We need a countertop ice maker for people who have no ice compartment or run out of ice at parties: small flats, holiday lets, garden kitchens. You pour tap water in by hand, plug it in and press a key. It makes ice in small batches until the container is full or the water is gone. I want the first ice within 15 minutes of switching on and at least 10 kg a day. The pieces should be no longer than 35 mm so they fit a tall glass. One filling should be at least 1.1 litres. The container should take at least 500 g before the machine stops itself, and it must lift out.

It lives on a shelf between uses, so keep it within 280 wide, 340 deep and 320 mm high with everything folded, and under 8 kg empty. People will carry it full in one hand, so the carrying point has to take a 300 N jerk. The lid must stay open by itself, water spilt while filling must not reach anything live, and the machine must empty without being turned over. Supply is 230 V, 50 Hz through an earthed CEE 7/7 plug, with no more than 120 W running. It has to pass EN 60335-2-24, and whatever touches water or ice must be fit for food.

We'll build 200,000 a year. We're a small-appliance maker, mostly moulding and refrigeration tube work. Our tube benders hold one radius per tube, and our moulds can have slides but no loose cores set by hand.

# The design

**Freezing fast enough**

Ten kilos a day and first ice in 15 minutes settle how the water freezes. Time grows with the square of the ice thickness: t = ρLx²/2kΔT. A 24 mm slab frozen from below at 15 K under zero takes about 45 minutes. Ice growing outward from a cold 9 mm finger to 24 mm across is only 7.5 mm thick and takes about 6 minutes by conduction alone. So I dip cold fingers into a water tray, then warm them briefly so that the ice slips off.

Each piece is a hollow bullet of 24 x 31 mm, about 10.8 cm³ or 9.9 g. Nine make 89 g, so 10 kg needs 112 batches, one every 12.8 minutes. Six fingers would have to cycle in 8.5 minutes, and I expect 8 to 11 in practice. Freezing 10 kg of water from 20 °C takes about 48 W on average. The R600a compressor's 85 W is its input; whether it has room for that and for the pull-down after each release must be worked out from its cooling capacity.

**Fitting it on the shelf**

A basket directly under the fingers would need no mechanism to move the ice. But the tray's swing takes 100 mm, the basket 107, the tank 80 and the pump room 56: 343 mm before any cover, against 320. So the basket stands in front, over the tank, and the ice has to be carried forward.

The compressor could go behind the freezing chamber. Tank 99, chamber 140 and compressor 104 make 343 mm before any wall, against 340. I put it under the chamber instead. It stands from 22 to 148 mm above the counter, the chamber's insulation starts at 154, the tray turns about an axis at 228, and the cover ends at 290.

**Tray and shovel**

The tray is a trough of 46 mm radius about its own axis, so water pressure on the curved wall passes through the axis and hardly loads the motor. Its rear rim is 7 mm below the axis and spills the surplus. The finger tips are 30 below, so they dip 23 mm in a full tray, however long the pump runs.

To drop the ice, a 3 rpm gear motor tips the tray 150 degrees. At 120 degrees the front lip's inner edge would stand 22 mm behind the axis, still under the rear bullets, which reach 25. A shovel hinged on that lip is drawn back along the floor, the bullets fall in front of it, and the returning tray pushes them up a ramp into the basket. Two microswitches end the travel. If one fails, its case stops the paddle about one degree later.

**The cold side**

The fingers are copper, 9 mm with a 0.7 wall, brazed into a U of 12 mm stainless tube. A stainless baffle in each sends refrigerant down to the tip and back. The assembly, with its two copper lines, goes through the furnace once and is then nickel plated, because bare copper must not touch the ice water. A solenoid valve sends hot gas straight to the fingers for release.

The condenser has three copper hairpins expanded into 39 aluminium fins, about 0.28 m² of surface, beside a 120 mm fan. All six 6 mm copper lines are bent at 9 mm radius, so one setting serves them. The discharge and suction lines are looped, because the compressor rocks on rubber grommets.

**Water and mains**

The tank averages about 172 cm² over 76 mm, which is 1.3 L at a moulded step 4 mm below the basket. A 12 V pump lifts water to a nozzle over the tray. Collars 4 mm high surround the cable and line openings in the deck, the key board sits in a fenced and covered room, and the main board has its own splash box. The drain plug is under the base, held on a tether.

**Carrying it**

Full, it weighs about 8.7 kg, or 85 N. I choose a folding bail over side recesses, which need two hands. Its pivots are almost straight above the compressor, which is over half the empty mass, so the empty machine hangs nearly level. Full, it doesn't: 1.9 kg of water and ice sit 120 mm ahead of the pivots and move the centre of mass 1.9 x 120 / 8.7 = 26 mm forward. With that centre roughly 120 mm below the pivots, the machine hangs nose down by 12 degrees or more. At 12 degrees the water rises about 11 mm at the front, where the tank's wall stands 130 mm above it. The buyer has still to agree to the lean. The shell is one deep tub, and the base stands on its floor, so the weight doesn't hang on screws. At 300 N each pivot takes 150 N about 9 mm from the middle of the shell wall, a moment of 1.4 N·m, which a 36 mm thickened pad spreads. With 12 mm bosses and a wall of 4.1 mm at the pads, I estimate that the shell would yield from about 400 N, a margin of 1.3 where I like 1.5, or 450 N. So the bosses are 13 mm, which makes them a third stronger in bending, and the pads bring the wall to 4.6 mm. Its strength grows with the square of the thickness: 400 x (4.6/4.1)² = about 500 N. That holds for the pads; the 2.5 mm wall round them has still to be worked out.

**Making the pieces**

At 200,000 a year nearly all the plastic is injection moulded. The cover, liner and tray are ABS, the shell, base and splash box flame-retardant ABS, the basket and shovel polypropylene, the lid clear SAN and the handle glass-filled nylon. Walls are mostly 2 to 2.5 mm. The shell needs draft over 254 mm of height, so it narrows 3.1 mm a side towards the foot. Slides form its vents and pivot bosses. The toolmaker must confirm that no mould needs a loose core.

The fingers are cold formed, the baffles and condenser end plates come off progressive dies, and the silicone plugs are compression moulded. The compressor, pump, fan, gear motor, valve, drier, switches, sensors, hoses, cord and screws are bought.

**Order of assembly**

Evaporator and condenser are made first. Compressor, condenser, valve and lines are brazed together in a jig and screwed to the base, followed by fan, pump and controller. The insulated liner goes over them. Tray and shovel drop in, then motor, paddle and nozzle. The paddle's screw is driven from inside the tray and needs an offset driver. The evaporator is lowered in and the last two joints are brazed low in the machine room, behind a heat shield. After leak test and charging come switches, sleeves and wiring, then the cover. The shell comes up from below, and basket and lid go in last.

**Check against the brief**

The model below still lacks three changes called for here, at the ice sensor, the mains inlet and the tray's drive socket. They hold up the release.

- Size: met. 249 wide and 308 deep with the handle folded, 290 high, against 280, 340 and 320. The open lid reaches about 455, so it must come off a low shelf to be used.
- Empty mass: met, 6.8 kg against 8.
- Piece length: met, 31 mm against 35.
- Filling: met, 1.3 L against 1.1.
- Stopping when the water is gone: to be tested. A two-pin probe in the nozzle senses it.
- 10 kg a day and first ice in 15 minutes: to be tested. Both rest on the compressor's rating.
- 500 g before it stops: missed as it stands. The basket holds 1.5 L, about 600 g, but the infrared beam that senses a full basket crosses above the ramp behind it. Heaped ice may block it at about 400 g unless someone levels it. The beam must sit higher, at a height found by filling trials, so that a heap breaks it only above 500 g; a taller heap will push back harder on the shovel. The basket does lift out, by two ears.
- Lid stays open: met. It leans 5 degrees past upright against stops.
- Emptying upright: met, with the drain held over a sink. If the machine is stopped in mid-batch, the tray still holds about 0.3 L and has to tip first.
- 300 N on the handle: to be tested. I estimate that the shell yields at its pivots from about 500 N, a margin of 1.7 where I like 1.5, unless the thinner wall round the pads yields first. The thick bosses and pads may cost sink marks and a longer moulding cycle.
- Input: met on ratings. Compressor 85, valve 5, motor 4, pump 2 and fan 1.8 make 98 W with everything on, about 105 W with the electronics, against 120. The plug is an earthed CEE 7/7.
- Spills, food contact and EN 60335-2-24: to be tested. The mains inlet has no varistor, so the surge test is the one I watch; the main board needs one. R600a burns, so starter and switches must be shown not to ignite a leak.

Three more things go on the sample list. If the shovel jams, the corner of the tray's drive socket may reach the limit of ABS, so the tray needs a stronger plastic or a larger socket. The discharge line's fatigue rests on a guessed 0.5 mm of rocking, which must be measured. The carton drop is untried: wide washers keep the compressor's feet on their grommets, but only a drop will prove it.

design.py (build123d, millimetres) builds the pieces and their assembly, and ends with product, the parts list, where each made piece names the folder of its shop programs. Its other words: bodies: what moves as one, the first standing still; joins: how the copies of a body hold; joints: a tree, each at 0 in the pose drawn; after: joints that move first; loose: taken away before the rest moves; stops: copies that meet at the end of a range; followers: pushed along until they touch; cables: drawn only; order: each copy with the way it comes from, and how far; show: about six seconds of the product at work; in_place: wound, tied or threaded where it sits; carries: the load of its use; yearly: how many are made in a year; spec: the ratings, loads, sizes and flows of such a product. Part 1 of 3:

FILE: design.py
"""Countertop bullet ice maker: 230 V, 105 W, R600a, 1.3 L tank, 12 kg a day."""
from functools import cache
from math import atan, cos, degrees, radians, sin, tan

from build123d import *


DRAFT, PLAY = 0.7, 0.3
WALL, THIN, THICK = 2.2, 2, 2.5
X, Y, Z = Vector(1, 0, 0), Vector(0, 1, 0), Vector(0, 0, 1)
SIDES = (-1, 1)
UP, DOWN = (Align.CENTER, Align.CENTER, Align.MIN), (Align.CENTER, Align.CENTER, Align.MAX)

# Body; outlines are the right half's corners (x, y, radius), from rear to front
HALF_WIDTH, BOW = 112.5, 1.3
BODY = ((88.5, 145.5, 12), (HALF_WIDTH, 133, 14), (HALF_WIDTH, -101, 18), (72, -144, 20))
FOOT_D, FOOT_H, FLOOR_Z, DECK_Z, EAVES_Z, TOP_Z = 16, 5, 10, 262, 276, 290  # heights
SHELL_TOP, FLANGE, SPOKES = DECK_Z - THICK, 26, (50, 24)
FEET = [(s * x, y) for x, y in ((70, 130), (74, -116)) for s in SIDES]
SHELL_SCREWS = [(s * 95, y) for y in (120, -70) for s in SIDES]
VENT, VENT_PITCH, VENT_COUNT = (34, 4.5), (38, 8), (3, 15)

# Top cover and lid
TOP = ((80, 129.5, 8), (92, 122.5, 9), (96, -86, 10), (61, -123, 12))
CROWN_SAG, FIELD_Z, FIELD_BEVEL = 3, TOP_Z - 0.25, 58
FIELD = ((56, 116, 8), (80, 96, 8), (82, -87, 8), (58, -110, 8))
SEAM_Y, SEAM_LEAN, SEAM_GAP = 4, 18, 0.5
SEAM_TOP = SEAM_Y + (TOP_Z - DECK_Z) * tan(radians(SEAM_LEAN))
NOTCH_X, NOTCH_Y = 82.5, 32
HINGE_Y, HINGE_Z, HINGE_D, HINGE_FLAT, HINGE_REACH, LID_OPEN = 25, 283.8, 7.5, 5, 2.4, 95
TONGUE_R, TONGUE_Z = 6.4, 282
CHEEK_X, CHEEK_T, CHEEK_FRONT, CHEEK_DEPTH = 80.5, 2.6, 45, 17
CHEEK_TIP, STOP = Vector(0, 24, -9), (6, 8, 4)  # the cheek's tail, from the hinge, and the block that stops it
CATCH_L, CATCH_T, CATCH_H = 10, 1.6, 0.7
TAB, TAB_Y = (5, 22), -78.5
CAP_D, CAP_H = 12, 3.5
EARS = [(s * 104, 0.5) for s in SIDES]
COVER_SCREWS, COVER_SEAT = [(s * 88.5, 134) for s in SIDES], DECK_Z + 8
OVERLAY, OVERLAY_Y, OVERLAY_R, FILM = (100, 31), 62.5, 5, 0.15
KEYS = [(28.5 * k, -6.5) for k in (-1, 0, 1)]
LAMPS = [(23.5 * k, 7.5) for k in (-1.5, -0.5, 0.5, 1.5)]
PCB, KEY_BOARD, KEY_H, KEY_GAP, KEY_WINDOW = 1.6, (104, 34), 7.3, 0.2, (20, 14)
KEY_BOARD_Z = FIELD_Z - FILM - KEY_GAP - KEY_H - PCB
KEY_SCREWS = [(s * x, y) for x, y in ((14, -12), (47, 12)) for s in SIDES]
KEY_ROOM = ((-64, 42), (64, 42), (64, 76), (90, 76), (90, 92), (-64, 92))  # its spur leads the wires out over the deck
FENCE, FENCE_Z, KEY_COVER_T, KEY_COVER_SCREWS = 1.2, 278, 1.5, [(s * 57, OVERLAY_Y) for s in SIDES]

# Handle
PIVOT_Y, PIVOT_Z, PIVOT_D, PIVOT_HEAD = 41, 238, 7, (13, 1.5)
ARM_X, ARM_T, ARM_H, TAIL, DROOP = 118.5, 4.4, 18, 22, 18
GRIP_Y, GRIP, PIVOT_BOSS, PIVOT_PAD, LUG = 114.5, 10.5, 13, (36, 1.8), (32, 20)
BAIL_INSIDE = ((92, GRIP_Y, 20), (ARM_X + 1.5, 96, 18), (ARM_X - 0.5, -2 * TAIL, 2))
BAIL_OUTSIDE = ((92, GRIP_Y + GRIP, 25), (ARM_X + ARM_T + 1.5, 99, 22), (ARM_X + ARM_T - 0.5, -2 * TAIL, 2))
LUG_TIP = Vector(PIVOT_Y + ARM_H / 2, PIVOT_Z - ARM_H / 2 * tan(radians(45 + DROOP / 2)))

# Liner and basket
TANK = ((99, -32, 6), (99, -95, 10), (64, -131, 10))
TANK_Z, LEDGE_Z, LEDGES = 56, 136, (-50, -84)
MARK, MARK_Z = (60, 1), 132  # 1.3 L
CHAMBER_X, SHOULDER_Z = 82.5, 240
RAMP = ((133.5, 270, 0), (132, 164.5, 30), (22, 162.5, 40), (-6, 203, 6), (-50, 194, 0), (-50, 270, 0))
CHANNELS, CHANNEL_W, CHANNEL_Z = (-40, 0, 40), 10, 161
TANK_POSTS, POST_Z = [(s * x, y) for x, y in ((68, -48), (40, -112)) for s in SIDES], 42
OUTLET, WELL_D, WELL_H, SPIGOT_D, SPIGOT_L = (0, -80), 18, 5, 6.8, 10
DRAIN, DRAIN_D, DRAIN_Z, DRAIN_SEAT, TETHER_L, TETHER_D = (-30, -80), 10, 7, 15, 44, 3.5
FOAM, FOAM_TOP, FOAM_SIDE = 5, 235, 188  # low beside the drive
COLLAR, COLLAR_H = 1.6, 4  # keeps spilt water from the openings in the deck
BEAM_Y, BEAM_Z = -20, 216
BASKET, BASKET_Z, BASKET_DIP = ((94.5, -37, 5), (94.5, -94.5, 8), (62, -127.5, 8)), 243, (156, 195)
BASKET_EAR, BASKET_EAR_Y = (48, 18), -68
ICE, HEAP_PITCH, HEAP_Y = (24, 31), Vector(27, 21, 25), -81.5
SIDE_SLOTS, FLOOR_SLOTS = (-52, -68, -84), [(s * 38, -51 - 12 * k) for k in range(6) for s in SIDES]

# Tray, shovel and drive
AXIS_Y, AXIS_Z, TRAY_R, TRAY_X, SPILL = 82, 228, 46, 75, 7
TIP = 150  # takes lip and shovel out from under the rear fingers
HUB_D, HUB_X, SHAFT_D, SHAFT_FLAT, SHAFT_IN = 12, 81, 7, 2.5, 6.5
AXLE_R, AXLE_D, CLIP_X, CLIP_W = 51, 4, 52, 10
SHOVEL, SHOVEL_SLOPE = (158, 47), 31.6
SHOVEL_SLOTS = [(10.5 * k, 7) for k in range(-3, 4)] + [(s * 45, 18) for s in SIDES]
SEAT_X, MOTOR_X = 90.5, 89  # nozzle and switches, and the motor, sit this far out
MOTOR_D, MOTOR_L, MOTOR_OFFSET, MOTOR_TURN = 49, 18, 13, -45  # 49-series gear motor
MOTOR_EARS = [(MOTOR_OFFSET, s * 28.5) for s in SIDES]
JOURNAL_D, PADDLE_GAP, PADDLE, PADDLE_AT = 9, 1.7, (28, 8, 3), (-140, -140 + TIP)
SWITCH, SWITCH_MID = (10.2, 19.8, 6.4), -2.75  # subminiature microswitch, from its plunger
SWITCH_HOLES = [(7.3, SWITCH_MID + s * 4.75) for s in SIDES]  # holes at 9.5
PLUNGER_R, PLUNGER_H, OVERTRAVEL = 24, 1.2, 0.5
OVERRUN = round(degrees(OVERTRAVEL / PADDLE[0]), 1)

# Water feed
NOZZLE, SPOUT_D, SPOUT_X, PROBE_D, RISER_D, RISER_H = Vector(97, 44, 243), 8, 68, 5, 9, 9
PUMP, PUMP_OUT, PUMP_EARS = Vector(41, OUTLET[1], 26), Vector(0, 26, 8), [(20, s * 18) for s in SIDES]
PAD_Z = 16  # top of the base's low bosses
HOSE_D, HOSE_BORE, HOSE_R, ELBOW_R, HOSE_Z = 9, 6, 20, 11, 148.5
SUCTION_HOSE = [Vector(*OUTLET, TANK_Z - WELL_H - WALL - 1), (*OUTLET, PUMP.Z), PUMP - 8 * X]
FILL_HOSE = [PUMP + PUMP_OUT - 9 * Y, (PUMP.X, -18, PUMP.Z + PUMP_OUT.Z), (PUMP.X, -18, HOSE_Z), (NOZZLE.X, -18, HOSE_Z),
             (NOZZLE.X, NOZZLE.Y, HOSE_Z), NOZZLE - RISER_H * Z]
TIES = [(SUCTION_HOSE[0] - 4 * Z, Z), (SUCTION_HOSE[-1] - 4 * X, X), (FILL_HOSE[0] + 4 * Y, Y), (FILL_HOSE[-1] - 2.5 * Z, Z)]

# Evaporator
HEADER_D, HEADER_WALL, HEADER_Y, HEADER_Z, ROW = 12, 1, AXIS_Y, AXIS_Z + 7, 13
FINGER_D, FINGER_WALL, FINGER_L, FINGER_PITCH, FIRST_FINGER, FINGER_SINK = 9, 0.7, 34.5, 27, -58, 2.5
FINGERS = [Vector(FIRST_FINGER + k * FINGER_PITCH / 2, HEADER_Y + (ROW if k % 2 else -ROW), HEADER_Z) for k in range(9)]
HEADER_ENDS = [finger - 8.5 * X for finger in FINGERS[:2]]
HEADER = [HEADER_ENDS[0], FINGERS[-1] + ROW * X, FINGERS[-1] + ROW * (X + 2 * Y), HEADER_ENDS[1]]
BAFFLE_W, BAFFLE_T, BAFFLE_HOLE, BAFFLE_FOOT = FINGER_D - 2 * FINGER_WALL - 0.1, 0.5, 4.5, (2, 4)
BAFFLE_R, BAFFLE_HEAD, BAFFLE_EYE = HEADER_D / 2 - HEADER_WALL - 0.1, FINGER_D - 0.1, FINGER_SINK + FINGER_L - FINGER_D / 2
BAFFLE_TOP, BAFFLE_RELIEF = BAFFLE_R - BAFFLE_T / 2 - 0.05, (BAFFLE_FOOT[0] + 1.4, BAFFLE_R - 3 * BAFFLE_T)
BUSH_L, BUSH_RIM, BRAZE_GAP = 3.5, 1.5, 0.1
SHEET, BRACKET_W, BRACKET_Y, BRACKET_Z, BRACKET_X, BRACKET_SCREWS = 1.2, 10, 62, 270, (30, 80, 107), (90, 101)
BRACKET_PAD = (26, 6)

# Condensing unit
COMPRESSOR, COMPRESSOR_SIZE = Vector(-26, 36, 22), (130, 104, 126)
MOUNTS, MOUNT_D, MOUNT_Z = [(COMPRESSOR.X + a * 52, COMPRESSOR.Y + b * 44) for a in SIDES for b in SIDES], 9, 28
MOUNT_WASHER = (5.3, 15, 1.2)  # ISO 7093 M5; wider than the holes in the compressor's foot, which cannot lift over it
COIL, COIL_TUBE, COIL_WALL, TUBE_PITCH, COIL_L = Vector(58, 46, 83), 7, 0.45, 21, 87
TUBES = [TUBE_PITCH * (k - 2.5) for k in range(6)]
FIN, FIN_T, FIN_PITCH, FIN_COUNT = (30, 126), 0.15, 2.25, 39
PLATE_X, PLATE_H, PLATE_FLANGE, PLATE_FOOT, PLATE_HOLE = (-18, 18), 2 * (COIL.Z - PAD_Z), 15, (-18, 12), 4.5
FAN, FAN_T, FAN_HOLES = 120, 25, 105  # 120 mm fan, holes at 105
LINE_D, LINE_WALL, LINE_R, LAP = 6, 0.6, 9, 5
LINE_X, LINE_Y, FEED_Y, TUBE_END, TAIL_Z = -99, 107, 123.5, COIL.Y + COIL_L / 2 + 7, DECK_Z + 11.5
# the discharge stub stands well above the starter's plastic cover, which is on while the line is brazed
DISCHARGE_STUB, SUCTION_STUB, VALVE_STUB = Vector(15, 88, 120), Vector(LINE_X, 69, 100), Vector(LINE_X, FEED_Y, 110)
VALVE, VALVE_IN, PORT_Z, NECK_Z = Vector(-92, 96.5, 54), Vector(-72, 90, 100), 76, 60
WAVE_WASHER = (4.3, 9, 0.5)  # DIN 137 M4; under the valve's screw it follows the creep of the plastic post
DRIER, DRIER_D, DRIER_L = Vector(40, LINE_Y, COIL.Z + TUBES[0]), 16, 70
TEE, TEE_BRANCH = Vector(DRIER.X - 2 * LAP, LINE_Y, COIL.Z + TUBES[-1]), 8
# discharge and suction lines are looped, so that the compressor can rock on its grommets
LOOP_Y, LOOP_X, LOOP_Z, DROP_Y, SWING_Z = 101, (-37, -65), 56, 18, 125
DISCHARGE_LINE = [DISCHARGE_STUB - LAP * Y, (DISCHARGE_STUB.X, LOOP_Y, DISCHARGE_STUB.Z), (LOOP_X[0], LOOP_Y, DISCHARGE_STUB.Z),
                  (LOOP_X[0], LOOP_Y, LOOP_Z), (LOOP_X[1], LOOP_Y, LOOP_Z), (LOOP_X[1], LINE_Y, TEE.Z), TEE - LAP * X]
BYPASS_LINE = [TEE - (TEE_BRANCH - LAP) * Y, (TEE.X, VALVE_IN.Y, TEE.Z), (VALVE_IN.X, VALVE_IN.Y, TEE.Z), VALVE_IN - LAP * Z]
LIQUID_LINE = [(COIL.X, TUBE_END - LAP, DRIER.Z), (COIL.X, LINE_Y, DRIER.Z), DRIER - LAP * X]
CROSSING = Vector(-67, AXIS_Y - 33, HEADER_Z + 11)  # the suction line leaves the tray where the end wall never sweeps
SADDLES = [Vector(-CHAMBER_X - WALL, y, z) for y, z in ((CROSSING.Y, CROSSING.Z), (HEADER_Y - ROW, HEADER_Z))]  # both lines lie on the liner's wall here
SUCTION_RUN = [(LINE_X, CROSSING.Y, CROSSING.Z), (LINE_X, DROP_Y, CROSSING.Z), (LINE_X, DROP_Y, SWING_Z), (LINE_X, SUCTION_STUB.Y, SWING_Z)]
SUCTION_LINE = [HEADER_ENDS[1] + BUSH_L * X, (CROSSING.X, HEADER_Y + ROW, HEADER_Z), CROSSING + 26 * Y, CROSSING, *SUCTION_RUN, SUCTION_STUB - LAP * Z]
FEED_RUN = [(LINE_X, SADDLES[1].Y, HEADER_Z), (LINE_X, SADDLES[1].Y, TAIL_Z), (LINE_X, FEED_Y, TAIL_Z)]
HOT_GAS_LINE = [HEADER_ENDS[0] + BUSH_L * X, *FEED_RUN, VALVE_STUB - LAP * Z]
CAPILLARY_D, CAPILLARY_WALL, CAPILLARY_R, CAPILLARY_TURNS, CAPILLARY_PITCH = 1.8, 0.6, 16, 8.25, 2
NECK_L, CAPILLARY_IN = 8, 22  # each end of the capillary stands 14 past its braze
CAPILLARY_FROM, CAPILLARY_TO = DRIER - (DRIER_L - CAPILLARY_IN) * X, Vector(LINE_X, FEED_Y, NECK_Z + CAPILLARY_IN)
SLEEVE_D, SUCTION_BEND = 15, SUCTION_STUB - 30 * Z
LINE_WAY, LINE_WAY_D = (DROP_Y + 2, SADDLES[1].Y), SLEEVE_D - 1  # the slot in the deck that the lines go down through
THERMISTOR, THERMISTOR_D, THERMISTOR_L = Vector(LINE_X, DROP_Y, 205), 3, 16  # on the evaporator's outlet
PROBE_OFFSET = ((LINE_D + THERMISTOR_D) / 2 + 0.05) * Y

# Main board and cord
BOARD, BOARD_AT = (112, 74), Vector(10, 121.5, 86)
BOARD_SCREWS = [(a * (BOARD[0] / 2 - 4.5), b * (BOARD[1] / 2 - 4.5)) for a in SIDES for b in SIDES]
BOX, BOX_Y, BOX_EAR = (120, 82), (116.5, 139), 14
BOX_SCREWS = [(BOARD_AT.X + s * (BOX[0] + BOX_EAR) / 2, 130) for s in SIDES]
CORD, CORD_D, GRIP_D, GRIP_FLATS = Vector(48, 127, 22), 6.5, 11, 9.6  # double-D panel hole
HARNESS, EARTH, KEY_SOCKET = Vector(99, 124, DECK_Z), Vector(-44, 91, 35), (0, 13.5)
RING_T, RING_REACH = 0.8, 13  # ring terminal of the earth wires
MAINS_ROW, MAINS_PITCH, SIGNAL_ROW, SIGNAL_PITCH = -22.5, 7.92, 32, 2  # side-entry VH and top-entry PH headers
POWER_SOCKETS, POWER_PITCH = ("fan", "pump"), 2.5  # 12 V leaves by XH headers, which take no sensor's plug
MAINS_SOCKETS = {"mains": (25, 2), "compressor": (-3, 2), "valve": (-19, 2), "motor": (-44, 3)}  # x of pin 1, pins
SIGNAL_SOCKETS = {"fan": (-44, 2), "pump": (-35, 2), "probe": (-26.5, 2), "receiver": (-19, 2), "keys": (-11, 8),
                  "emitter": (10, 2), "level": (18, 2), "tipped": (26, 2), "thermistor": (34, 2)}


def lean(height, draft=DRAFT):
    return height * tan(radians(draft))


def facing(point, way):
    return Plane(Vector(point), z_dir=way).location


def boss(d, height, screw=0, depth=0):
    """A drafted boss that ends at the current locations, with the pilot hole for a thread-forming screw."""
    Cone(d / 2 + lean(height), d / 2, height, align=DOWN)
    if screw:
        core_out(0.8 * screw, depth or height)


def core_out(d, depth):
    """A drafted pocket under the current locations."""
    Cone(d / 2 - lean(depth), d / 2, depth, align=DOWN, mode=Mode.SUBTRACT)


def turned(*points, plane=Plane.XZ, mode=Mode.ADD):
    """Revolves a profile of (radius, height) points."""
    with BuildSketch(plane) as profile:
        Polygon(*points, align=None)
    revolve(profile.sketch, Axis(plane.origin, plane.y_dir), mode=mode)


def outline(corners, z, inset=0, bow=BOW):
    """A symmetric plan outline with round corners; bow curves its two ends."""
    right = [Vector(x, y) for x, y, _ in reversed(corners)]
    with BuildSketch(Plane.XY.offset(z)) as plan:
        with BuildLine():
            mirror(Polyline(right), Plane.YZ)
            for end, out in ((right[0], -bow), (right[-1], bow)):
                ThreePointArc(end, (0, end.Y + out), (-end.X, end.Y)) if bow else Line(end, (-end.X, end.Y))
        make_face()
        if inset:
            offset(amount=-inset, kind=Kind.INTERSECTION)
        for x, y, radius in corners:
            fillet([plan.vertices().sort_by_distance((s * x, y))[0] for s in SIDES], max(radius - inset, 1.5))
    return plan.sketch


def tub(corners, start, end, inset=0, draft=DRAFT, bow=0):
    """An outline carried from one height to another, narrowing by its draft."""
    with BuildPart() as part:
        extrude(outline(corners, 0, inset, bow), abs(end - start), dir=Z, taper=draft)
    return Pos(0, 0, start) * Rot(0, 180 if end < start else 0, 0) * part.part


def pipe(points, d, wall, radius):
    with BuildPart() as part:
        with BuildLine() as path:
            FilletPolyline(*points, radius=radius)
        with BuildSketch(Plane(Vector(points[0]), z_dir=Vector(points[1]) - Vector(points[0]))):
            Circle(d / 2)
            Circle(d / 2 - wall, mode=Mode.SUBTRACT)
        sweep(path=path.wire())
    return part.part


def on_axis(x, angle):
    """A plane across the tray's axis, facing outward; its x points at the angle from the rear, upward."""
    return Plane((x, AXIS_Y, AXIS_Z), x_dir=(0, cos(radians(angle)), sin(radians(angle))), z_dir=(x, 0, 0))


def flatted(plane, d):
    """The drive flat, on the upper side of the shaft."""
    with BuildSketch(plane) as section:
        Circle(d / 2)
        with Locations((SHAFT_FLAT + (d - SHAFT_D) / 2 + d / 2, 0)):
            Rectangle(d, d, mode=Mode.SUBTRACT)
    return section.sketch


SEAM = Plane((0, SEAM_Y, DECK_Z), x_dir=X, z_dir=Y.rotate(Axis.X, -SEAM_LEAN))
MOTOR_SEAT = on_axis(MOTOR_X, MOTOR_TURN)
PADDLE_POSES = [on_axis(-SEAT_X, angle) for angle in PADDLE_AT]
SWITCH_SEATS = [Plane(pose.from_local_coords((PLUNGER_R, s * (PADDLE[1] / 2 + OVERTRAVEL))), s * pose.y_dir, -X) for s, pose in zip((1, -1), PADDLE_POSES)]
BOARD_SEAT = Plane(BOARD_AT, x_dir=-X, z_dir=Y)
HINGE, PIVOT, AXIS = Vector(0, HINGE_Y, HINGE_Z), Vector(0, PIVOT_Y, PIVOT_Z), Vector(0, AXIS_Y, AXIS_Z)


@cache
def hood(inset):
    """The bevelled, crowned form that cover and lid share; the flat field rises out of the crown toward both ends."""
    reach = BODY[0][1] + 5
    with BuildPart() as part:
        loft([outline(BODY, DECK_Z - inset, inset), outline(BODY, EAVES_Z - 0.45 * inset, inset + PLAY),
              outline(TOP, TOP_Z + 1 - inset, 0.4 * inset)], ruled=True)
        with BuildSketch(Plane.YZ):
            with BuildLine():
                crown = ThreePointArc((-reach, TOP_Z - CROWN_SAG - inset), (0, TOP_Z - inset), (reach, TOP_Z - CROWN_SAG - inset))
                Polyline(crown @ 1, (reach, SHELL_TOP - 5), (-reach, SHELL_TOP - 5), crown @ 0)
            make_face()
        extrude(amount=2 * HALF_WIDTH, both=True, mode=Mode.INTERSECT)
        if not inset:
            fillet(faces().sort_by(Axis.Z)[-1].edges(), 4)
        add(tub(FIELD, FIELD_Z - inset - CROWN_SAG, FIELD_Z - inset, inset / 2, FIELD_BEVEL, BOW))
    return part.part


def cover_form(inset):
    with BuildPart() as part:
        add(hood(inset))
        split(bisect_by=SEAM.offset(inset))
        add(tub(((NOTCH_X, NOTCH_Y, 1.5), (NOTCH_X, -20, 1.5)), TOP_Z + 1, DECK_Z - 5, -inset), mode=Mode.SUBTRACT)
    return part.part


def key_room(start, end, inset=0):
    """The plan of the key board's closed room, carried from one height to another and narrowing by its draft."""
    with BuildPart() as part:
        with BuildSketch(Plane.XY.offset(start)):
            Polygon(*KEY_ROOM, align=None)
            fillet(vertices(), 5)
            if inset:
                offset(amount=-inset)
        extrude(amount=end - start, taper=DRAFT)
    return part.part


def tail_way(side):
    """Frees the underside of a pivot, and lets the lid's tail through the wall behind it."""
    with BuildPart() as part:
        with BuildSketch(Plane.XZ.offset(HINGE_FLAT / 2 + PLAY - HINGE_Y)):
            with Locations((side * CHEEK_X, DECK_Z)):
                Trapezoid(2 * (NOTCH_X + PLAY - CHEEK_X), HINGE_Z - DECK_Z, 90 - DRAFT, align=(Align.CENTER, Align.MIN))
        extrude(amount=HINGE_Y - NOTCH_Y - 3 * WALL)
    return part.part

def make_top_cover():
    tip, slant = HINGE + CHEEK_TIP.rotate(Axis.X, -LID_OPEN), degrees(atan((CHEEK_DEPTH + CHEEK_TIP.Z) / CHEEK_TIP.Y)) + 90 - LID_OPEN
    with BuildPart() as part:
        add(cover_form(0))
        add(cover_form(WALL), mode=Mode.SUBTRACT)
        with BuildPart():  # rear screw bosses
            with Locations([facing((x, y, COVER_SEAT), -Z) for x, y in COVER_SCREWS]):
                boss(6.5, TOP_Z - COVER_SEAT, 3.5, 10)
            add(hood(WALL / 2), mode=Mode.INTERSECT)
        with BuildPart():  # fence round the key board
            add(key_room(TOP_Z - THIN, FENCE_Z))
            add(key_room(FENCE_Z, TOP_Z, FENCE), mode=Mode.SUBTRACT)
            with Locations(facing((KEY_ROOM[3][0], (KEY_ROOM[3][1] + KEY_ROOM[4][1]) / 2, FENCE_Z), -Z)):
                core_out(7, 6)
        with Locations([facing((x, y, FENCE_Z), -Z) for x, y in KEY_COVER_SCREWS]):
            boss(5.5, TOP_Z - THIN - FENCE_Z, 2.9, 9.5)
        with BuildSketch(Plane.XY.offset(DECK_Z)):
            with Locations(EARS):
                Circle(CAP_D / 2 - 1)
                Circle(1.6, mode=Mode.SUBTRACT)
        extrude(amount=THIN)
        with BuildSketch(Plane.XY.offset(DECK_Z)):  # stops for the open lid's tails
            with Locations([(s * (CHEEK_X + 0.5), tip.Y - lean(DECK_Z - tip.Z, slant)) for s in SIDES]):
                Rectangle(*STOP[:2], align=(Align.CENTER, Align.MAX))
        extrude(amount=STOP[2], taper=slant)
        add([tail_way(s) for s in SIDES], mode=Mode.SUBTRACT)
        for s in SIDES:
            with BuildSketch(Plane((s * (NOTCH_X + 1), HINGE_Y, HINGE_Z), x_dir=Y, z_dir=-s * X)):
                Circle(HINGE_D / 2)
                Rectangle(HINGE_FLAT, HINGE_D, mode=Mode.INTERSECT)
            extrude(amount=HINGE_REACH + 1)
        with BuildSketch(Plane((0, OVERLAY_Y, FIELD_Z - FILM))):
            RectangleRounded(OVERLAY[0] + 2 * PLAY, OVERLAY[1] + 2 * PLAY, OVERLAY_R + PLAY)
        extrude(amount=1, mode=Mode.SUBTRACT)
        with BuildSketch(Plane((0, OVERLAY_Y, TOP_Z))):  # windows under the overlay
            with Locations(KEYS):
                SlotOverall(*KEY_WINDOW)
            with Locations(LAMPS):
                Circle(3)
        extrude(amount=-5, mode=Mode.SUBTRACT)
        with Locations([facing((x, OVERLAY_Y + y, KEY_BOARD_Z + PCB), -Z) for x, y in KEY_SCREWS]):
            boss(4.6, KEY_H - 1, 2.2, KEY_H - 1.3)
    return part.part


def lid_form(inset):
    half, radius, low = NOTCH_X - SEAM_GAP - inset, TONGUE_R - inset, TONGUE_Z - inset
    with BuildPart() as tongue:
        with BuildSketch(Plane.YZ):
            with BuildLine():
                back = CenterArc((HINGE_Y, HINGE_Z), radius, 0, 90)
                Polyline(back @ 1, (HINGE_Y, TOP_Z + 2), (0, TOP_Z + 2), (0, low), (HINGE_Y + radius + 0.1, low), back @ 0)
            make_face()
        extrude(amount=HALF_WIDTH, both=True)
        add(tub(((half, 50, 2), (half, -20, 2)), TONGUE_Z - 3, TOP_Z + 3), mode=Mode.INTERSECT)
        with Locations(Plane((0, SEAM_TOP, TOP_Z), X, Y.rotate(Axis.X, DRAFT)) if inset else SEAM.offset(-SEAM_GAP)):
            Box(400, 400, 400, align=DOWN)
    with BuildPart() as part:
        add(hood(inset))
        add(tongue.part, mode=Mode.INTERSECT)
    return part.part


def cheek(side):
    """Carries a keyhole; its tail runs under the cover and stops the open lid, and its front tapers out under the lid's top."""
    with BuildPart() as part:
        with BuildSketch(Plane(HINGE, x_dir=Y, z_dir=X)):
            Polygon((-CHEEK_FRONT, 5), (0, -CHEEK_DEPTH), (CHEEK_TIP.Y, CHEEK_TIP.Z), (CHEEK_TIP.Y, 0), (0, 0), (0, 5), align=None)
        extrude(amount=HALF_WIDTH, both=True)
        with BuildSketch(Plane((side * CHEEK_X, HINGE_Y, TOP_Z))):
            Rectangle(CHEEK_T, 4 * CHEEK_TIP.Y)
        extrude(amount=HINGE_Z - CHEEK_DEPTH - TOP_Z - 1, taper=DRAFT, mode=Mode.INTERSECT)
    return part.part


def keyhole(side, length):
    """Takes a pivot while the lid stands upright: its flats snap in past the barb on a slender tongue."""
    bore, half = (HINGE_D + PLAY) / 2, (HINGE_FLAT + PLAY) / 2
    barb, slit = bore - 0.5, -half - CATCH_T
    with BuildPart() as part:
        with BuildSketch(Plane(HINGE + side * (CHEEK_X - CHEEK_T / 2 - PLAY) * X, x_dir=Y, z_dir=X)):
            Circle(bore)
            Polygon((0, half), (0, 0), (barb - 1.4, 0), (barb - 1.4, slit - 1), (barb + CATCH_L, slit - 1), (barb + CATCH_L, slit), (barb - 0.4, slit),
                    (barb - 0.4, -half), (barb, CATCH_H - half), (barb + 0.6, CATCH_H - half), (barb + 4, -half),
                    (CHEEK_TIP.Y + 1, -half), (CHEEK_TIP.Y + 1, half), align=None)
        extrude(amount=side * length)
    return part.part


def make_lid():
    with BuildPart() as part:
        add(lid_form(0))
        add(lid_form(THIN), mode=Mode.SUBTRACT)
        add([cheek(s) for s in SIDES])
        add([keyhole(s, 2 * THIN) for s in SIDES], mode=Mode.SUBTRACT)
        with BuildSketch(Plane.XY.offset(DECK_Z)):
            with Locations((HALF_WIDTH - 1, TAB_Y)):
                Trapezoid(TAB[1] + 2, TAB[0] + 1, 80, rotation=-90, align=(Align.CENTER, Align.MIN))
            fillet(vertices().group_by(Axis.X)[-1], 2)
            mirror(about=Plane.YZ)
        extrude(amount=THICK)
    return part.part


def make_overlay():
    with BuildPart() as part:
        with BuildSketch():
            RectangleRounded(*OVERLAY, OVERLAY_R)
        extrude(amount=FILM)
    return part.part


def make_key_cover():
    """Shuts the key board off from the ice chamber; its lip stands inside the fence, so that drips run off outside."""
    with BuildPart() as part:
        add(key_room(FENCE_Z, FENCE_Z + 2, FENCE + PLAY))
        add(key_room(FENCE_Z + 2, FENCE_Z, 2 * FENCE + PLAY), mode=Mode.SUBTRACT)
        add(key_room(FENCE_Z, FENCE_Z - KEY_COVER_T))
        with Locations([(x, y, FENCE_Z) for x, y in KEY_COVER_SCREWS]):
            Hole(1.6, KEY_COVER_T)
    return part.part


def make_screw_cap():
    with BuildPart() as part:
        Cylinder(CAP_D / 2, CAP_H, align=UP)
        fillet(edges().sort_by(Axis.Z)[-1], 2)
        Cylinder(2.5, 2.5, align=UP, mode=Mode.SUBTRACT)
        split(bisect_by=Plane.XZ.offset(EARS[0][1] - SEAM_Y - 0.5))
    return part.part


def make_handle():
    """Lies along +y from its pivots; parted through the middle of its height."""
    with BuildPart() as part:
        add(tub(BAIL_OUTSIDE, 0, ARM_H / 2))
        add(tub(BAIL_INSIDE, ARM_H / 2, 0, -lean(ARM_H / 2)), mode=Mode.SUBTRACT)
        with BuildPart(mode=Mode.SUBTRACT):  # the grip is cored to a ribbed H section
            add(tub(BAIL_OUTSIDE, ARM_H / 2 + 1, 1.5, 1.8))
            add(tub(BAIL_INSIDE, 1, ARM_H / 2 + 2, -THIN), mode=Mode.SUBTRACT)
            split(bisect_by=Plane((0, BAIL_OUTSIDE[1][1] - 1, 0), z_dir=Y))
            with BuildSketch(Plane((0, GRIP_Y, 0))):
                with GridLocations(45, 1, 5, 1):
                    Rectangle(THIN, 4 * GRIP)
            extrude(amount=ARM_H, taper=DRAFT, mode=Mode.SUBTRACT)
        with BuildSketch(Plane.YZ):
            with Locations((100 - TAIL, 0)):
                RectangleRounded(200, ARM_H + PLAY, 4)
        extrude(amount=2 * ARM_X, both=True, mode=Mode.INTERSECT)
        mirror(about=Plane.XY)
        with Locations([facing((s * (ARM_X + ARM_T + PLAY), 0, 0), s * X) for s in SIDES]):
            CounterBoreHole((PIVOT_D + PLAY) / 2, PIVOT_HEAD[0] / 2 + PLAY, PIVOT_HEAD[1], 10)
    return part.part


PIVOT_X = ARM_X + ARM_T + 2 * PLAY - PIVOT_HEAD[1]
CLIP_SEAT = PIVOT_X - (HALF_WIDTH - THICK) + lean(SHELL_TOP - PIVOT_Z) + 0.1
PIVOT_L = CLIP_SEAT + 2.2


def make_pivot():
    with BuildPart() as part:
        Cylinder(PIVOT_HEAD[0] / 2, PIVOT_HEAD[1], align=UP)
        Cylinder(PIVOT_D / 2, PIVOT_L, align=DOWN)
        with Locations((0, 0, -CLIP_SEAT)):  # groove for a DIN 6799 clip
            Cylinder(PIVOT_D / 2, 0.75, align=DOWN, mode=Mode.SUBTRACT)
            Cylinder(3, 0.75, align=DOWN)
    return part.part


def shell_form(inset):
    return tub(BODY, SHELL_TOP + inset, FOOT_H + inset, inset - lean(inset), bow=BOW)


def vents(side):
    with BuildPart() as part:
        with BuildSketch(Plane.YZ.offset(side * (HALF_WIDTH - 4))):
            with Locations((COIL.Y, COIL.Z)), GridLocations(*VENT_PITCH, *VENT_COUNT):
                SlotOverall(*VENT)
        extrude(amount=4, both=True)
    return part.part


def lug(side):
    """Stops the handle's arm at rest, and its tail at upright."""
    height = ARM_X + ARM_T - HALF_WIDTH
    with BuildPart() as part:
        with BuildSketch(Plane.YZ.offset(HALF_WIDTH - 1)):
            Polygon(LUG_TIP, LUG_TIP - LUG[1] * Y, LUG_TIP + (LUG[0] * X).rotate(Axis.Z, -DROOP), align=None)
            fillet(vertices(), 1)
        extrude(amount=height, taper=DRAFT)
        extrude(-offset(faces().sort_by(Axis.X)[-1], -THIN, mode=Mode.PRIVATE).face(), height - 0.8, taper=DRAFT, mode=Mode.SUBTRACT)
    return part.part if side > 0 else part.part.mirror(Plane.YZ)


def make_shell():
    with BuildPart() as part:
        add(shell_form(0))
        fillet(faces().sort_by(Axis.Z)[0].edges(), 3)
        add(shell_form(THICK), mode=Mode.SUBTRACT)
        with BuildSketch():  # four windows in the floor
            add(outline(BODY, 0, FLANGE))
            Rectangle(2 * HALF_WIDTH, SPOKES[0], mode=Mode.SUBTRACT)
            Rectangle(SPOKES[1], 2 * BODY[0][1], mode=Mode.SUBTRACT)
        extrude(amount=FLOOR_Z, dir=Z, mode=Mode.SUBTRACT)
        with Locations([(x, y, FOOT_H) for x, y in SHELL_SCREWS]):
            Hole(2, FOOT_H)
        add([vents(s) for s in SIDES], mode=Mode.SUBTRACT)
        for s in SIDES:
            with Locations(facing((s * (HALF_WIDTH + PIVOT_PAD[1]), PIVOT_Y, PIVOT_Z), s * X)):  # spreads the handle's load
                boss(PIVOT_PAD[0], PIVOT_PAD[1] + 1)
            with Locations(facing((s * (ARM_X - PLAY / 2), PIVOT_Y, PIVOT_Z), s * X)):
                boss(PIVOT_BOSS, ARM_X - HALF_WIDTH + 1)
                Hole((PIVOT_D + PLAY) / 2, 10)
            add(lug(s))
        with BuildSketch(Plane.XZ.offset(-BODY[0][1] - 5)):  # the cord leaves here
            with Locations((CORD.X, 0)):
                Trapezoid(CORD_D + 4.5, CORD.Z + CORD_D / 2 + 2, 87, align=(Align.CENTER, Align.MIN))
            fillet(vertices().group_by(Axis.Y)[-1], 3)
        extrude(amount=5 + FLANGE, mode=Mode.SUBTRACT)
    return part.part


PLATE_SCREWS = [(COIL.X - 8, COIL.Y + s * FAN_HOLES / 2) for s in SIDES]
POSTS = ((TANK_POSTS, POST_Z, 9.8), (PLATE_SCREWS, PAD_Z, 9.8), ([(VALVE.X, VALVE.Y)], VALVE.Z, 10.6))  # places, top, bore at the foot


def grip_hole(length):
    with BuildPart() as part:
        with BuildSketch(Plane(CORD - 2 * Y, x_dir=X, z_dir=Y)):
            Circle(GRIP_D / 2)
            Rectangle(GRIP_FLATS, 2 * GRIP_D, mode=Mode.INTERSECT)
        extrude(amount=length)
    return part.part


def make_base():
    bottom, inset = FLOOR_Z - THICK, lean(SHELL_TOP - FOOT_H) + THICK + PLAY
    with BuildPart() as part:
        add(tub(BODY, bottom, FLOOR_Z + 5, inset, bow=BOW))
        add(tub(BODY, FLOOR_Z + 6, FLOOR_Z, inset + THIN, bow=BOW), mode=Mode.SUBTRACT)
        with BuildSketch(Plane.XY.offset(FLOOR_Z)):  # ribs
            with Locations([(0, y) for y in (-32, VALVE.Y)]):
                Rectangle(2 * (HALF_WIDTH - inset - 1), 1.6)
            with Locations([(x, (BODY[0][1] + BODY[-1][1]) / 2) for x in (-54, 8)]):
                Rectangle(1.6, 2 * (BODY[0][1] - inset - 1))
        extrude(amount=5, taper=DRAFT)
        with BuildSketch(Plane((0, COMPRESSOR.Y, FLOOR_Z))):  # two deep ribs carry the compressor
            with GridLocations(1, 60, 1, 2):
                Rectangle(2 * (HALF_WIDTH - inset - 1), 1.8)
        extrude(amount=8, taper=DRAFT)
        with Locations([(x, y, FLOOR_Z + 9) for x, y in SHELL_SCREWS]):
            boss(7.5, 9, 3.5, 12)
        with Locations([(x, y, PAD_Z) for x, y in BOX_SCREWS + [(PUMP.X + x, PUMP.Y + y) for x, y in PUMP_EARS]]):
            boss(7.5, PAD_Z - FLOOR_Z, 3.5, PAD_Z - bottom - 0.9)
        with Locations([(x, y, MOUNT_Z) for x, y in MOUNTS]):
            boss(MOUNT_D - 0.5, MOUNT_Z - FLOOR_Z, 4.2)
        for places, top, bore in POSTS:  # hollow posts, screwed from below
            with Locations([(x, y, top) for x, y in places]):
                boss(13.5, top - FLOOR_Z)
                Hole(2.2, THICK)
            with Locations([facing((x, y, bottom), -Z) for x, y in places]):
                core_out(bore, top - FLOOR_Z)
        with Locations((*DRAIN, FLOOR_Z)):
            Hole(DRAIN_D / 2 + WALL + 0.5, THICK)
            with Locations((-TETHER_L, 0)):
                Hole((TETHER_D + PLAY) / 2, THICK)
        with BuildSketch(Plane((CORD.X, CORD.Y, FLOOR_Z))):  # braced tab for the cord grip
            Rectangle(GRIP_D + 8, WALL)
            with GridLocations(GRIP_D + 8, 1, 2, 1):
                Rectangle(WALL, 18)
        extrude(amount=CORD.Z - FLOOR_Z + GRIP_D, taper=DRAFT)
        add(grip_hole(4), mode=Mode.SUBTRACT)
        with BuildSketch(Plane((CORD.X, CORD.Y + WALL, FLOOR_Z + 5.5), x_dir=X, z_dir=-Z)):  # the cord hangs through here while the shell goes on
            Rectangle(CORD_D + 2.5, 20, align=(Align.CENTER, Align.MAX))
        extrude(amount=9, taper=DRAFT, mode=Mode.SUBTRACT)
    return part.part


@cache
def wet_room(grow, ramp=RAMP):
    """Tank, freezing chamber and the drain channels through its ramp, grown by a wall's thickness."""
    top = DECK_Z + 1
    with BuildPart() as chamber:
        with BuildSketch(Plane.YZ) as side:
            Polygon(*[corner[:2] for corner in ramp], align=None)
            for y, z, radius in ramp:
                if radius:
                    fillet(side.vertices().sort_by_distance((y, z))[0], radius)
            if grow:
                offset(amount=grow, kind=Kind.INTERSECTION)
        extrude(amount=HALF_WIDTH, both=True)
        add(tub(((CHAMBER_X, 150, 2), (CHAMBER_X, -45, 2)), top, CHANNEL_Z - 15, -grow), mode=Mode.INTERSECT)
    with BuildPart() as shoulders:
        add(tub(((TANK[0][0], SEAM_Y + 10, 2), (TANK[0][0], -50, 2)), top, SHOULDER_Z - 25, -grow))
        split(bisect_by=Plane((0, SEAM_Y, DECK_Z), z_dir=(0, SHOULDER_Z - DECK_Z, SEAM_Y - TANK[0][1])).offset(-grow))
    with BuildPart() as part:
        add(tub(TANK, top, TANK_Z - grow, -grow))
        fillet(faces().sort_by(Axis.Z)[0].edges(), 2 + grow)
        add([chamber.part, shoulders.part])
        if ramp == RAMP:
            with Locations([(x, 0) for x in CHANNELS]):
                add(tub(((CHANNEL_W / 2, 62, 3), (CHANNEL_W / 2, -45, 3)), BEAM_Z, CHANNEL_Z - grow, -grow))
    return part.part


SEAT_H = SEAT_X - CHAMBER_X - 1
SIDE_HOLES = [((SEAT_X, AXIS_Y, AXIS_Z), SHAFT_D + 1), ((-SEAT_X, AXIS_Y, AXIS_Z), JOURNAL_D + PLAY), ((SEAT_X, NOZZLE.Y, NOZZLE.Z), SPOUT_D),
              ((SEAT_X, BEAM_Y, BEAM_Z), 5), ((-SEAT_X, BEAM_Y, BEAM_Z), 5)]
SIDE_ZONE = (34, 116)  # the stretch of the side walls that carries the drive


def deck_taper():
    """Draft under the deck, where the side cores draw out."""
    with BuildPart() as part:
        with BuildSketch(Plane.XZ.offset(-SIDE_ZONE[1])):
            with Locations((0, SHELL_TOP)):
                Trapezoid(2 * (HALF_WIDTH - THICK), 0.4, DRAFT, rotation=180, align=(Align.CENTER, Align.MIN))
        extrude(amount=SIDE_ZONE[1] - SIDE_ZONE[0])
    return part.part


def line_pit(grow):
    """Plan of the room inside the collar round the lines' slot."""
    with BuildSketch(Plane((LINE_X + 2, sum(LINE_WAY) / 2, DECK_Z))) as plan:
        RectangleRounded(LINE_WAY_D + 6 + 2 * grow, LINE_WAY[1] - LINE_WAY[0] + LINE_WAY_D + 2 + 2 * grow, 3 + grow)
    return plan.sketch


def line_slots(width, rise):
    """The ways down through the chamber's wall, from the top of the collar to a height over each saddle."""
    with BuildPart() as part:
        with BuildSketch(Plane.YZ.offset(1 - CHAMBER_X)):
            for at in SADDLES:
                depth = DECK_Z + COLLAR_H - at.Z - rise
                with Locations((at.Y, at.Z + rise)):
                    Trapezoid(width + 2 * lean(depth), depth, 90 + DRAFT, align=(Align.CENTER, Align.MIN))
        extrude(amount=LINE_X + CHAMBER_X)
    return part.part

def make_liner():
    with BuildPart() as part:
        extrude(outline(BODY, SHELL_TOP), THICK, dir=Z)
        add(tub(BODY, SHELL_TOP, SHELL_TOP - 5, THICK + PLAY, bow=BOW))  # rib that locates the shell
        add(tub(BODY, SHELL_TOP - 5, SHELL_TOP, THICK + PLAY + 1.6, bow=BOW), mode=Mode.SUBTRACT)
        with Locations((0, SIDE_ZONE[0], SHELL_TOP)):
            Box(2 * HALF_WIDTH, SIDE_ZONE[1] - SIDE_ZONE[0], 6, align=(Align.CENTER, Align.MIN, Align.MAX), mode=Mode.SUBTRACT)
        add([deck_taper(), wet_room(WALL)])
        split(bisect_by=Plane.XY.offset(DECK_Z), keep=Keep.BOTTOM)
        with Locations([facing((x, y, DECK_Z - 9), -Z) for x, y in EARS]):
            boss(6.5, 8)
        add(wet_room(0), mode=Mode.SUBTRACT)
        # ledges for the basket, and a pad on the rear wall whose top is the filling mark
        with BuildPart():
            with BuildSketch(Plane.XY.offset(TANK_Z - 1)):
                with Locations([(s * (TANK[0][0] - 6), y) for y in LEDGES for s in SIDES]):
                    Rectangle(16, 2.8)
            extrude(amount=LEDGE_Z - TANK_Z + 1, taper=0.55)
            with BuildSketch(Plane((0, TANK[0][1] - lean(DECK_Z - TANK_Z) - MARK[1], TANK_Z - 1))):
                Rectangle(MARK[0], 4 * WALL, align=(Align.CENTER, Align.MIN))
            extrude(amount=MARK_Z - TANK_Z + 1, taper=DRAFT)
            add(tub(TANK, DECK_Z, TANK_Z - 1, -WALL / 2), mode=Mode.INTERSECT)
        # under the tank: screw bosses, outlet well with its spigot, and drain
        with Locations([facing((x, y, POST_Z), -Z) for x, y in TANK_POSTS]):
            boss(7, TANK_Z - POST_Z - 1, 3.5, TANK_Z - POST_Z - WALL)
        with Locations(facing((*OUTLET, TANK_Z - WELL_H - WALL), -Z)):
            boss(WELL_D + 2 * WALL, WELL_H + 1)
            with Locations((0, 0, SPIGOT_L)):
                boss(SPIGOT_D, SPIGOT_L)
                Hole(2.1, SPIGOT_L + WALL)
        with Locations((*OUTLET, TANK_Z)):
            core_out(WELL_D, WELL_H)
        with Locations(facing((*DRAIN, DRAIN_Z), -Z)):
            boss(DRAIN_D + 2 * WALL - 0.6, TANK_Z - DRAIN_Z - 1)
            core_out(DRAIN_D + lean(DRAIN_SEAT), DRAIN_SEAT)  # the plug's seat is cored from below, and has no seam
        with Locations((*DRAIN, TANK_Z)):
            core_out(DRAIN_D + 1, TANK_Z - DRAIN_Z - DRAIN_SEAT)
        # seats on the side walls
        with Locations(MOTOR_SEAT), Locations(MOTOR_EARS):
            boss(6.5, MOTOR_X - CHAMBER_X - 1, 2.9, MOTOR_X - CHAMBER_X - 0.4)
        with Locations(SWITCH_SEATS), Locations(SWITCH_HOLES):
            boss(5, SEAT_H, 2.2, SEAT_H + 0.2)
        for point, d in SIDE_HOLES[1:3]:
            with Locations(facing(point, X * point[0])):
                boss(d + 2 * THIN, SEAT_H)
        for point, d in SIDE_HOLES:
            with Locations(facing(point, X * point[0])):
                Hole(d / 2, SEAT_H + 3)
        # on the deck: bracket bosses, screw holes, and ways for lines and harness
        with Locations([(x, BRACKET_Y, BRACKET_Z) for x in BRACKET_SCREWS]):
            boss(6.5, BRACKET_Z - DECK_Z, 2.9, BRACKET_Z - DECK_Z + 1)
        with Locations([(x, y, DECK_Z) for x, y in EARS]):
            Hole(0.39 * 2.9, 8)
        with Locations([(x, y, COVER_SEAT) for x, y in COVER_SCREWS]):
            boss(7.5, COVER_SEAT - DECK_Z)
            core_out(4.3, COVER_SEAT - SHELL_TOP + 1)
        with BuildSketch(Plane.XY.offset(DECK_Z), mode=Mode.PRIVATE) as ways:
            with Locations((LINE_X, FEED_Y)):
                Circle(LINE_WAY_D / 2)
            with Locations((HARNESS.X, HARNESS.Y)):
                SlotOverall(15, 6, rotation=90)
        extrude([*offset(ways.sketch, COLLAR, mode=Mode.PRIVATE).faces(), line_pit(COLLAR).face()], COLLAR_H, taper=DRAFT)
        extrude(ways.sketch, COLLAR_H, taper=-DRAFT, mode=Mode.SUBTRACT)
        extrude(line_pit(0), COLLAR_H, taper=-DRAFT, mode=Mode.SUBTRACT)
        with BuildSketch(Plane.XY.offset(DECK_Z)):
            add(ways.sketch.moved(Pos(0, 0, -DECK_Z)))
            with Locations((LINE_X, sum(LINE_WAY) / 2)):
                SlotCenterToCenter(LINE_WAY[1] - LINE_WAY[0], LINE_WAY_D, rotation=90)
        extrude(amount=-3.5, mode=Mode.SUBTRACT)
        add(line_slots(LINE_D + 0.2, 0), mode=Mode.SUBTRACT)
        with Locations([facing(at, X) for at in SADDLES]):
            Cylinder(LINE_D / 2 + 0.1, 3 * WALL, mode=Mode.SUBTRACT)
    return part.part


def make_line_plug():
    """Shuts the slots in deck and wall, and presses both lines into their saddles."""
    with BuildPart() as part:
        add(line_slots(LINE_D + 1, 2))
        with Locations((SADDLES[0].X, 0, DECK_Z)):
            Box(HALF_WIDTH, 2 * HALF_WIDTH, HALF_WIDTH, align=(Align.MAX, Align.CENTER, Align.MAX), mode=Mode.SUBTRACT)
        extrude(line_pit(PLAY), COLLAR_H)
        with Locations([facing(at, X) for at in SADDLES]):
            Cylinder(LINE_D / 2 - PLAY, 4 * WALL, mode=Mode.SUBTRACT)
        with BuildSketch(Plane((LINE_X, LINE_WAY[1], DECK_Z))):
            Circle(LINE_WAY_D / 2)
            with Locations((LINE_WAY_D / 2, -2)):
                Rectangle(20, 20, align=(Align.MAX, Align.MIN))
        extrude(amount=COLLAR_H, mode=Mode.SUBTRACT)
    return part.part


FOAM_FLOOR = (RAMP[0], (RAMP[1][0], CHANNEL_Z, RAMP[1][2]), (RAMP[-1][0], CHANNEL_Z, 0), RAMP[-1])


def foam_notch():
    """Keeps the side walls free for sensors, drive, lines and the cover's screws."""
    with BuildPart() as part:
        with BuildSketch(Plane.XY.offset(FOAM_SIDE)):
            with Locations((CHAMBER_X - 2, BEAM_Y - 4)):
                Rectangle(HALF_WIDTH, 2 * HALF_WIDTH, align=Align.MIN)
            mirror(about=Plane.YZ)
        extrude(amount=FOAM_TOP - FOAM_SIDE, dir=Z, taper=-2)
    return part.part


def make_insulation():
    with BuildPart() as part:
        add(wet_room(WALL + FOAM, FOAM_FLOOR))
        split(bisect_by=Plane.XY.offset(FOAM_TOP), keep=Keep.BOTTOM)
        add(foam_notch(), mode=Mode.SUBTRACT)
        add(wet_room(WALL + 0.1), mode=Mode.SUBTRACT)
        for places, d in ((TANK_POSTS, 10), ([OUTLET], WELL_D + 2 * WALL + 2), ([DRAIN], DRAIN_D + 2 * WALL + 2)):
            with Locations([(x, y, TANK_Z) for x, y in places]):
                core_out(d, 10)
    return part.part


def basket_form(inset):
    with BuildPart() as part:
        add(tub(BASKET, BASKET_Z + BASKET_EAR[1] + inset, LEDGE_Z + inset, inset, 1))
        fillet(faces().sort_by(Axis.Z)[0].edges(), 2.5 - inset / 2)
    return part.part


def basket_windows(side):
    with BuildPart() as part:
        with BuildSketch(Plane.YZ.offset(side * (BASKET[0][0] - 2))):
            with Locations([(y, (LEDGE_Z + BASKET_Z) / 2) for y in SIDE_SLOTS]):
                SlotOverall(BASKET_Z - LEDGE_Z - 24, 8, rotation=90)
            with Locations((BASKET_EAR_Y, BASKET_Z + 7.5)):
                SlotOverall(BASKET_EAR[0] - 16, 10)
        extrude(amount=4, both=True)
    return part.part


def make_basket():
    with BuildPart() as part:
        add(basket_form(0))
        with BuildPart(mode=Mode.SUBTRACT):  # all above the rim but the two ears
            with Locations((0, 0, BASKET_Z)):
                Box(300, 300, 30, align=UP)
            with BuildSketch(Plane.YZ):
                with Locations((BASKET_EAR_Y, BASKET_Z)):
                    Trapezoid(BASKET_EAR[0], BASKET_EAR[1] - 1, 80, align=(Align.CENTER, Align.MIN))
                fillet(vertices().group_by(Axis.Y)[-1], 6)
            extrude(amount=HALF_WIDTH, both=True, mode=Mode.SUBTRACT)
        extrude(outline(BASKET, BASKET_Z, -2, 0), THIN, dir=-Z)
        add(basket_form(THIN), mode=Mode.SUBTRACT)
        with BuildSketch(Plane.XZ.offset(-BASKET[0][1] - 5)):  # the ice comes in over this dip
            with Locations((0, BASKET_Z + 1)):
                Trapezoid(BASKET_DIP[0], BASKET_Z + 1 - BASKET_DIP[1], 80, rotation=180, align=(Align.CENTER, Align.MIN))
            fillet(vertices().group_by(Axis.Y)[0], 8)
        extrude(amount=12, mode=Mode.SUBTRACT)
        add([basket_windows(s) for s in SIDES], mode=Mode.SUBTRACT)
        with BuildSketch(Plane.XY.offset(LEDGE_Z)):
            with Locations(FLOOR_SLOTS):
                SlotOverall(50, 5)
        extrude(amount=THIN, mode=Mode.SUBTRACT)
    return part.part


def trough(inset):
    with BuildPart() as part:
        Cylinder(TRAY_R - inset, 2 * HUB_X, rotation=(0, 90, 0))
        add(tub(((TRAY_X, 60, 3), (TRAY_X, -60, 3)), 0, -TRAY_R - 1, inset), mode=Mode.INTERSECT)
    return part.part


def make_tray():
    with BuildPart() as part:
        add(trough(0))
        add(trough(THIN), mode=Mode.SUBTRACT)
        with BuildSketch(Plane.YZ):  # the low rear rim spills, and so sets how deep the fingers dip
            Polygon((HUB_D / 2 + 1, 0), (HUB_D / 2 + 3, -SPILL), (TRAY_R, -SPILL), (TRAY_R, 0), align=None)
        extrude(amount=HUB_X, both=True, mode=Mode.SUBTRACT)
        for s in SIDES:
            with BuildSketch(Plane.YZ.offset(s * (TRAY_X - THIN))):
                Circle(HUB_D / 2)
            extrude(amount=s * (HUB_X - TRAY_X + THIN))
            extrude(flatted(Plane((s * HUB_X, 0, 0), x_dir=Z, z_dir=-s * X), SHAFT_D + 0.1), HUB_X - TRAY_X if s < 0 else SHAFT_IN + PLAY, mode=Mode.SUBTRACT)
            with Locations((s * CLIP_X, -AXLE_R, 0)):
                Cylinder(AXLE_D / 2, CLIP_W + 2, rotation=(0, 90, 0))
            for end in SIDES:
                with BuildSketch(Plane.YZ.offset(s * CLIP_X + end * (CLIP_W / 2 + PLAY))):
                    with Locations((-AXLE_R, 0)):
                        Circle(3)
                    Polygon((-AXLE_R, -3), (1.5 - TRAY_R, -7), (1 - TRAY_R, 0), (-AXLE_R, 3), align=None)
                extrude(amount=THICK, dir=end * X)
        with Locations(facing((-TRAY_X, 0, 0), -X)):
            Hole(1.6, 3)
    return part.part


def clip_mouth(side):
    with BuildPart() as part:
        with BuildSketch(Plane.YZ.offset(side * CLIP_X)):
            Circle((AXLE_D + PLAY) / 2)
            Polygon((0, -1.5), (2, -1.7), (5, -2.8), (5, 2.8), (2, 1.7), (0, 1.5), align=None)
        extrude(amount=CLIP_W / 2 + 1, both=True)
    return part.part


def make_shovel():
    """Reaches along -y from its hinge line."""
    (width, length), arm = SHOVEL, 24
    with BuildPart() as part:
        with BuildSketch() as plate:
            with Locations((0, -length)):
                RectangleRounded(width, length - 7, 3, align=(Align.CENTER, Align.MIN))
                RectangleRounded(2 * (CLIP_X - arm / 2 - 5), length, 2, align=(Align.CENTER, Align.MIN))
            with Locations([(s * CLIP_X, -9) for s in SIDES]):
                Rectangle(arm, 9)
                Rectangle(CLIP_W, 14)
            for x, start in SHOVEL_SLOTS:
                with Locations((x, -(start + length - 6) / 2)):
                    SlotOverall(length - 6 - start, 4.2, rotation=90, mode=Mode.SUBTRACT)
        extrude(amount=THIN / 2, both=True)
        with Locations((0, -length, 0)):
            Cylinder(THIN / 2, width - 6, rotation=(0, 90, 0))
        with Locations([(s * CLIP_X, 0, 0) for s in SIDES]):
            Cylinder(AXLE_D / 2 + 1.8, CLIP_W, rotation=(0, 90, 0))
        add([clip_mouth(s) for s in SIDES], mode=Mode.SUBTRACT)
    return part.part


def make_switch_paddle():
    """z points outward from the switches' seat, x along the arm."""
    with BuildPart() as part:
        with BuildSketch(Plane.XY.offset(PADDLE_GAP)):
            Circle(JOURNAL_D / 2 + 1.5)
            Rectangle(*PADDLE[:2], align=(Align.MIN, Align.CENTER))
        extrude(amount=PADDLE[2])
        with Locations((0, 0, PLAY)):
            Cylinder(JOURNAL_D / 2 + 1.2, 2, align=UP)
        with Locations(facing((0, 0, HUB_X + 0.1 - SEAT_X), -Z)):
            boss(JOURNAL_D - 0.2, SEAT_X - HUB_X + 1)
        extrude(flatted(Plane((0, 0, HUB_X + 1 - SEAT_X), x_dir=X.rotate(Axis.Z, PADDLE_AT[0] - 90), z_dir=-Z), SHAFT_D + 0.05), HUB_X - TRAY_X + 1, taper=0.55)
        with Locations((0, 0, PADDLE_GAP + PADDLE[2])):
            core_out(4.8, 11)
            Hole(0.39 * 2.9)
    return part.part


def make_nozzle():
    reach = NOZZLE.X - SPOUT_X
    with BuildPart() as part:
        Cylinder(RISER_D / 2, 2 * RISER_H)
        with Locations(facing((0, 0, -RISER_H - SPIGOT_L), -Z)):
            boss(SPIGOT_D, SPIGOT_L)
        chamfer(edges().sort_by(Axis.Z)[0], 0.5)
        with Locations(facing((0, 0, 0), X)):
            Cylinder(SPOUT_D / 2 - 0.05, reach, align=DOWN)
        with Locations(facing((SEAT_X - NOZZLE.X, 0, 0), X)):
            Cylinder(SPOUT_D / 2 + THIN, 1.5, align=UP)
        with Locations(facing((-reach, 0, 0), -X)):
            core_out(5, reach)
        with Locations((0, 0, RISER_H)):
            Cylinder(PROBE_D / 2, 12, align=DOWN, mode=Mode.SUBTRACT)
            core_out(4.6, 2 * RISER_H + SPIGOT_L)
    return part.part


def make_strainer():
    with BuildPart() as part:
        Cylinder(WELL_D / 2 + 0.3, 3, align=DOWN)  # a soft skirt, squeezed by a sixth
        Cylinder(WELL_D / 2 + 2, 1.5, align=UP)
        Cylinder(WELL_D / 2 - 1.5, 3, align=DOWN, mode=Mode.SUBTRACT)
        with BuildSketch():
            with GridLocations(2.6, 1, 5, 1):
                Rectangle(1.2, WELL_D)
            Circle(WELL_D / 2 - 2, mode=Mode.INTERSECT)
        extrude(amount=1.5, mode=Mode.SUBTRACT)
    return part.part


def make_drain_plug():
    r, stem, floor = DRAIN_D / 2, TETHER_D / 2, FLOOR_Z - DRAIN_Z
    with BuildPart() as part:
        turned((0, -3), (r + 4, -3), (r + 4, 0), (r, 0), (r, 0.5), (r + 0.35, 3), (r, 4.5), (r + 0.4, 7.5), (r - 0.5, 11), (r - 2, 11), (r - 1.8, 0), (0, 0))
        with BuildSketch(Plane.XY.offset(-3)):  # pull ring and tether
            SlotCenterPoint((0, -10), (0, 0), 17)
            with Locations((0, -19)):
                Circle(5, mode=Mode.SUBTRACT)
            Rectangle(TETHER_L, 5, align=(Align.MAX, Align.CENTER))
        extrude(amount=1.8)
        turned((0, -3), (stem + 2, -3), (stem + 2, floor - THICK), (stem, floor - THICK), (stem, floor), (stem + 1, floor), (stem - 0.5, floor + 4), (0, floor + 4),
               plane=Plane((-TETHER_L, 0, 0), x_dir=X, z_dir=-Y))  # barb that anchors it in the base
    return part.part
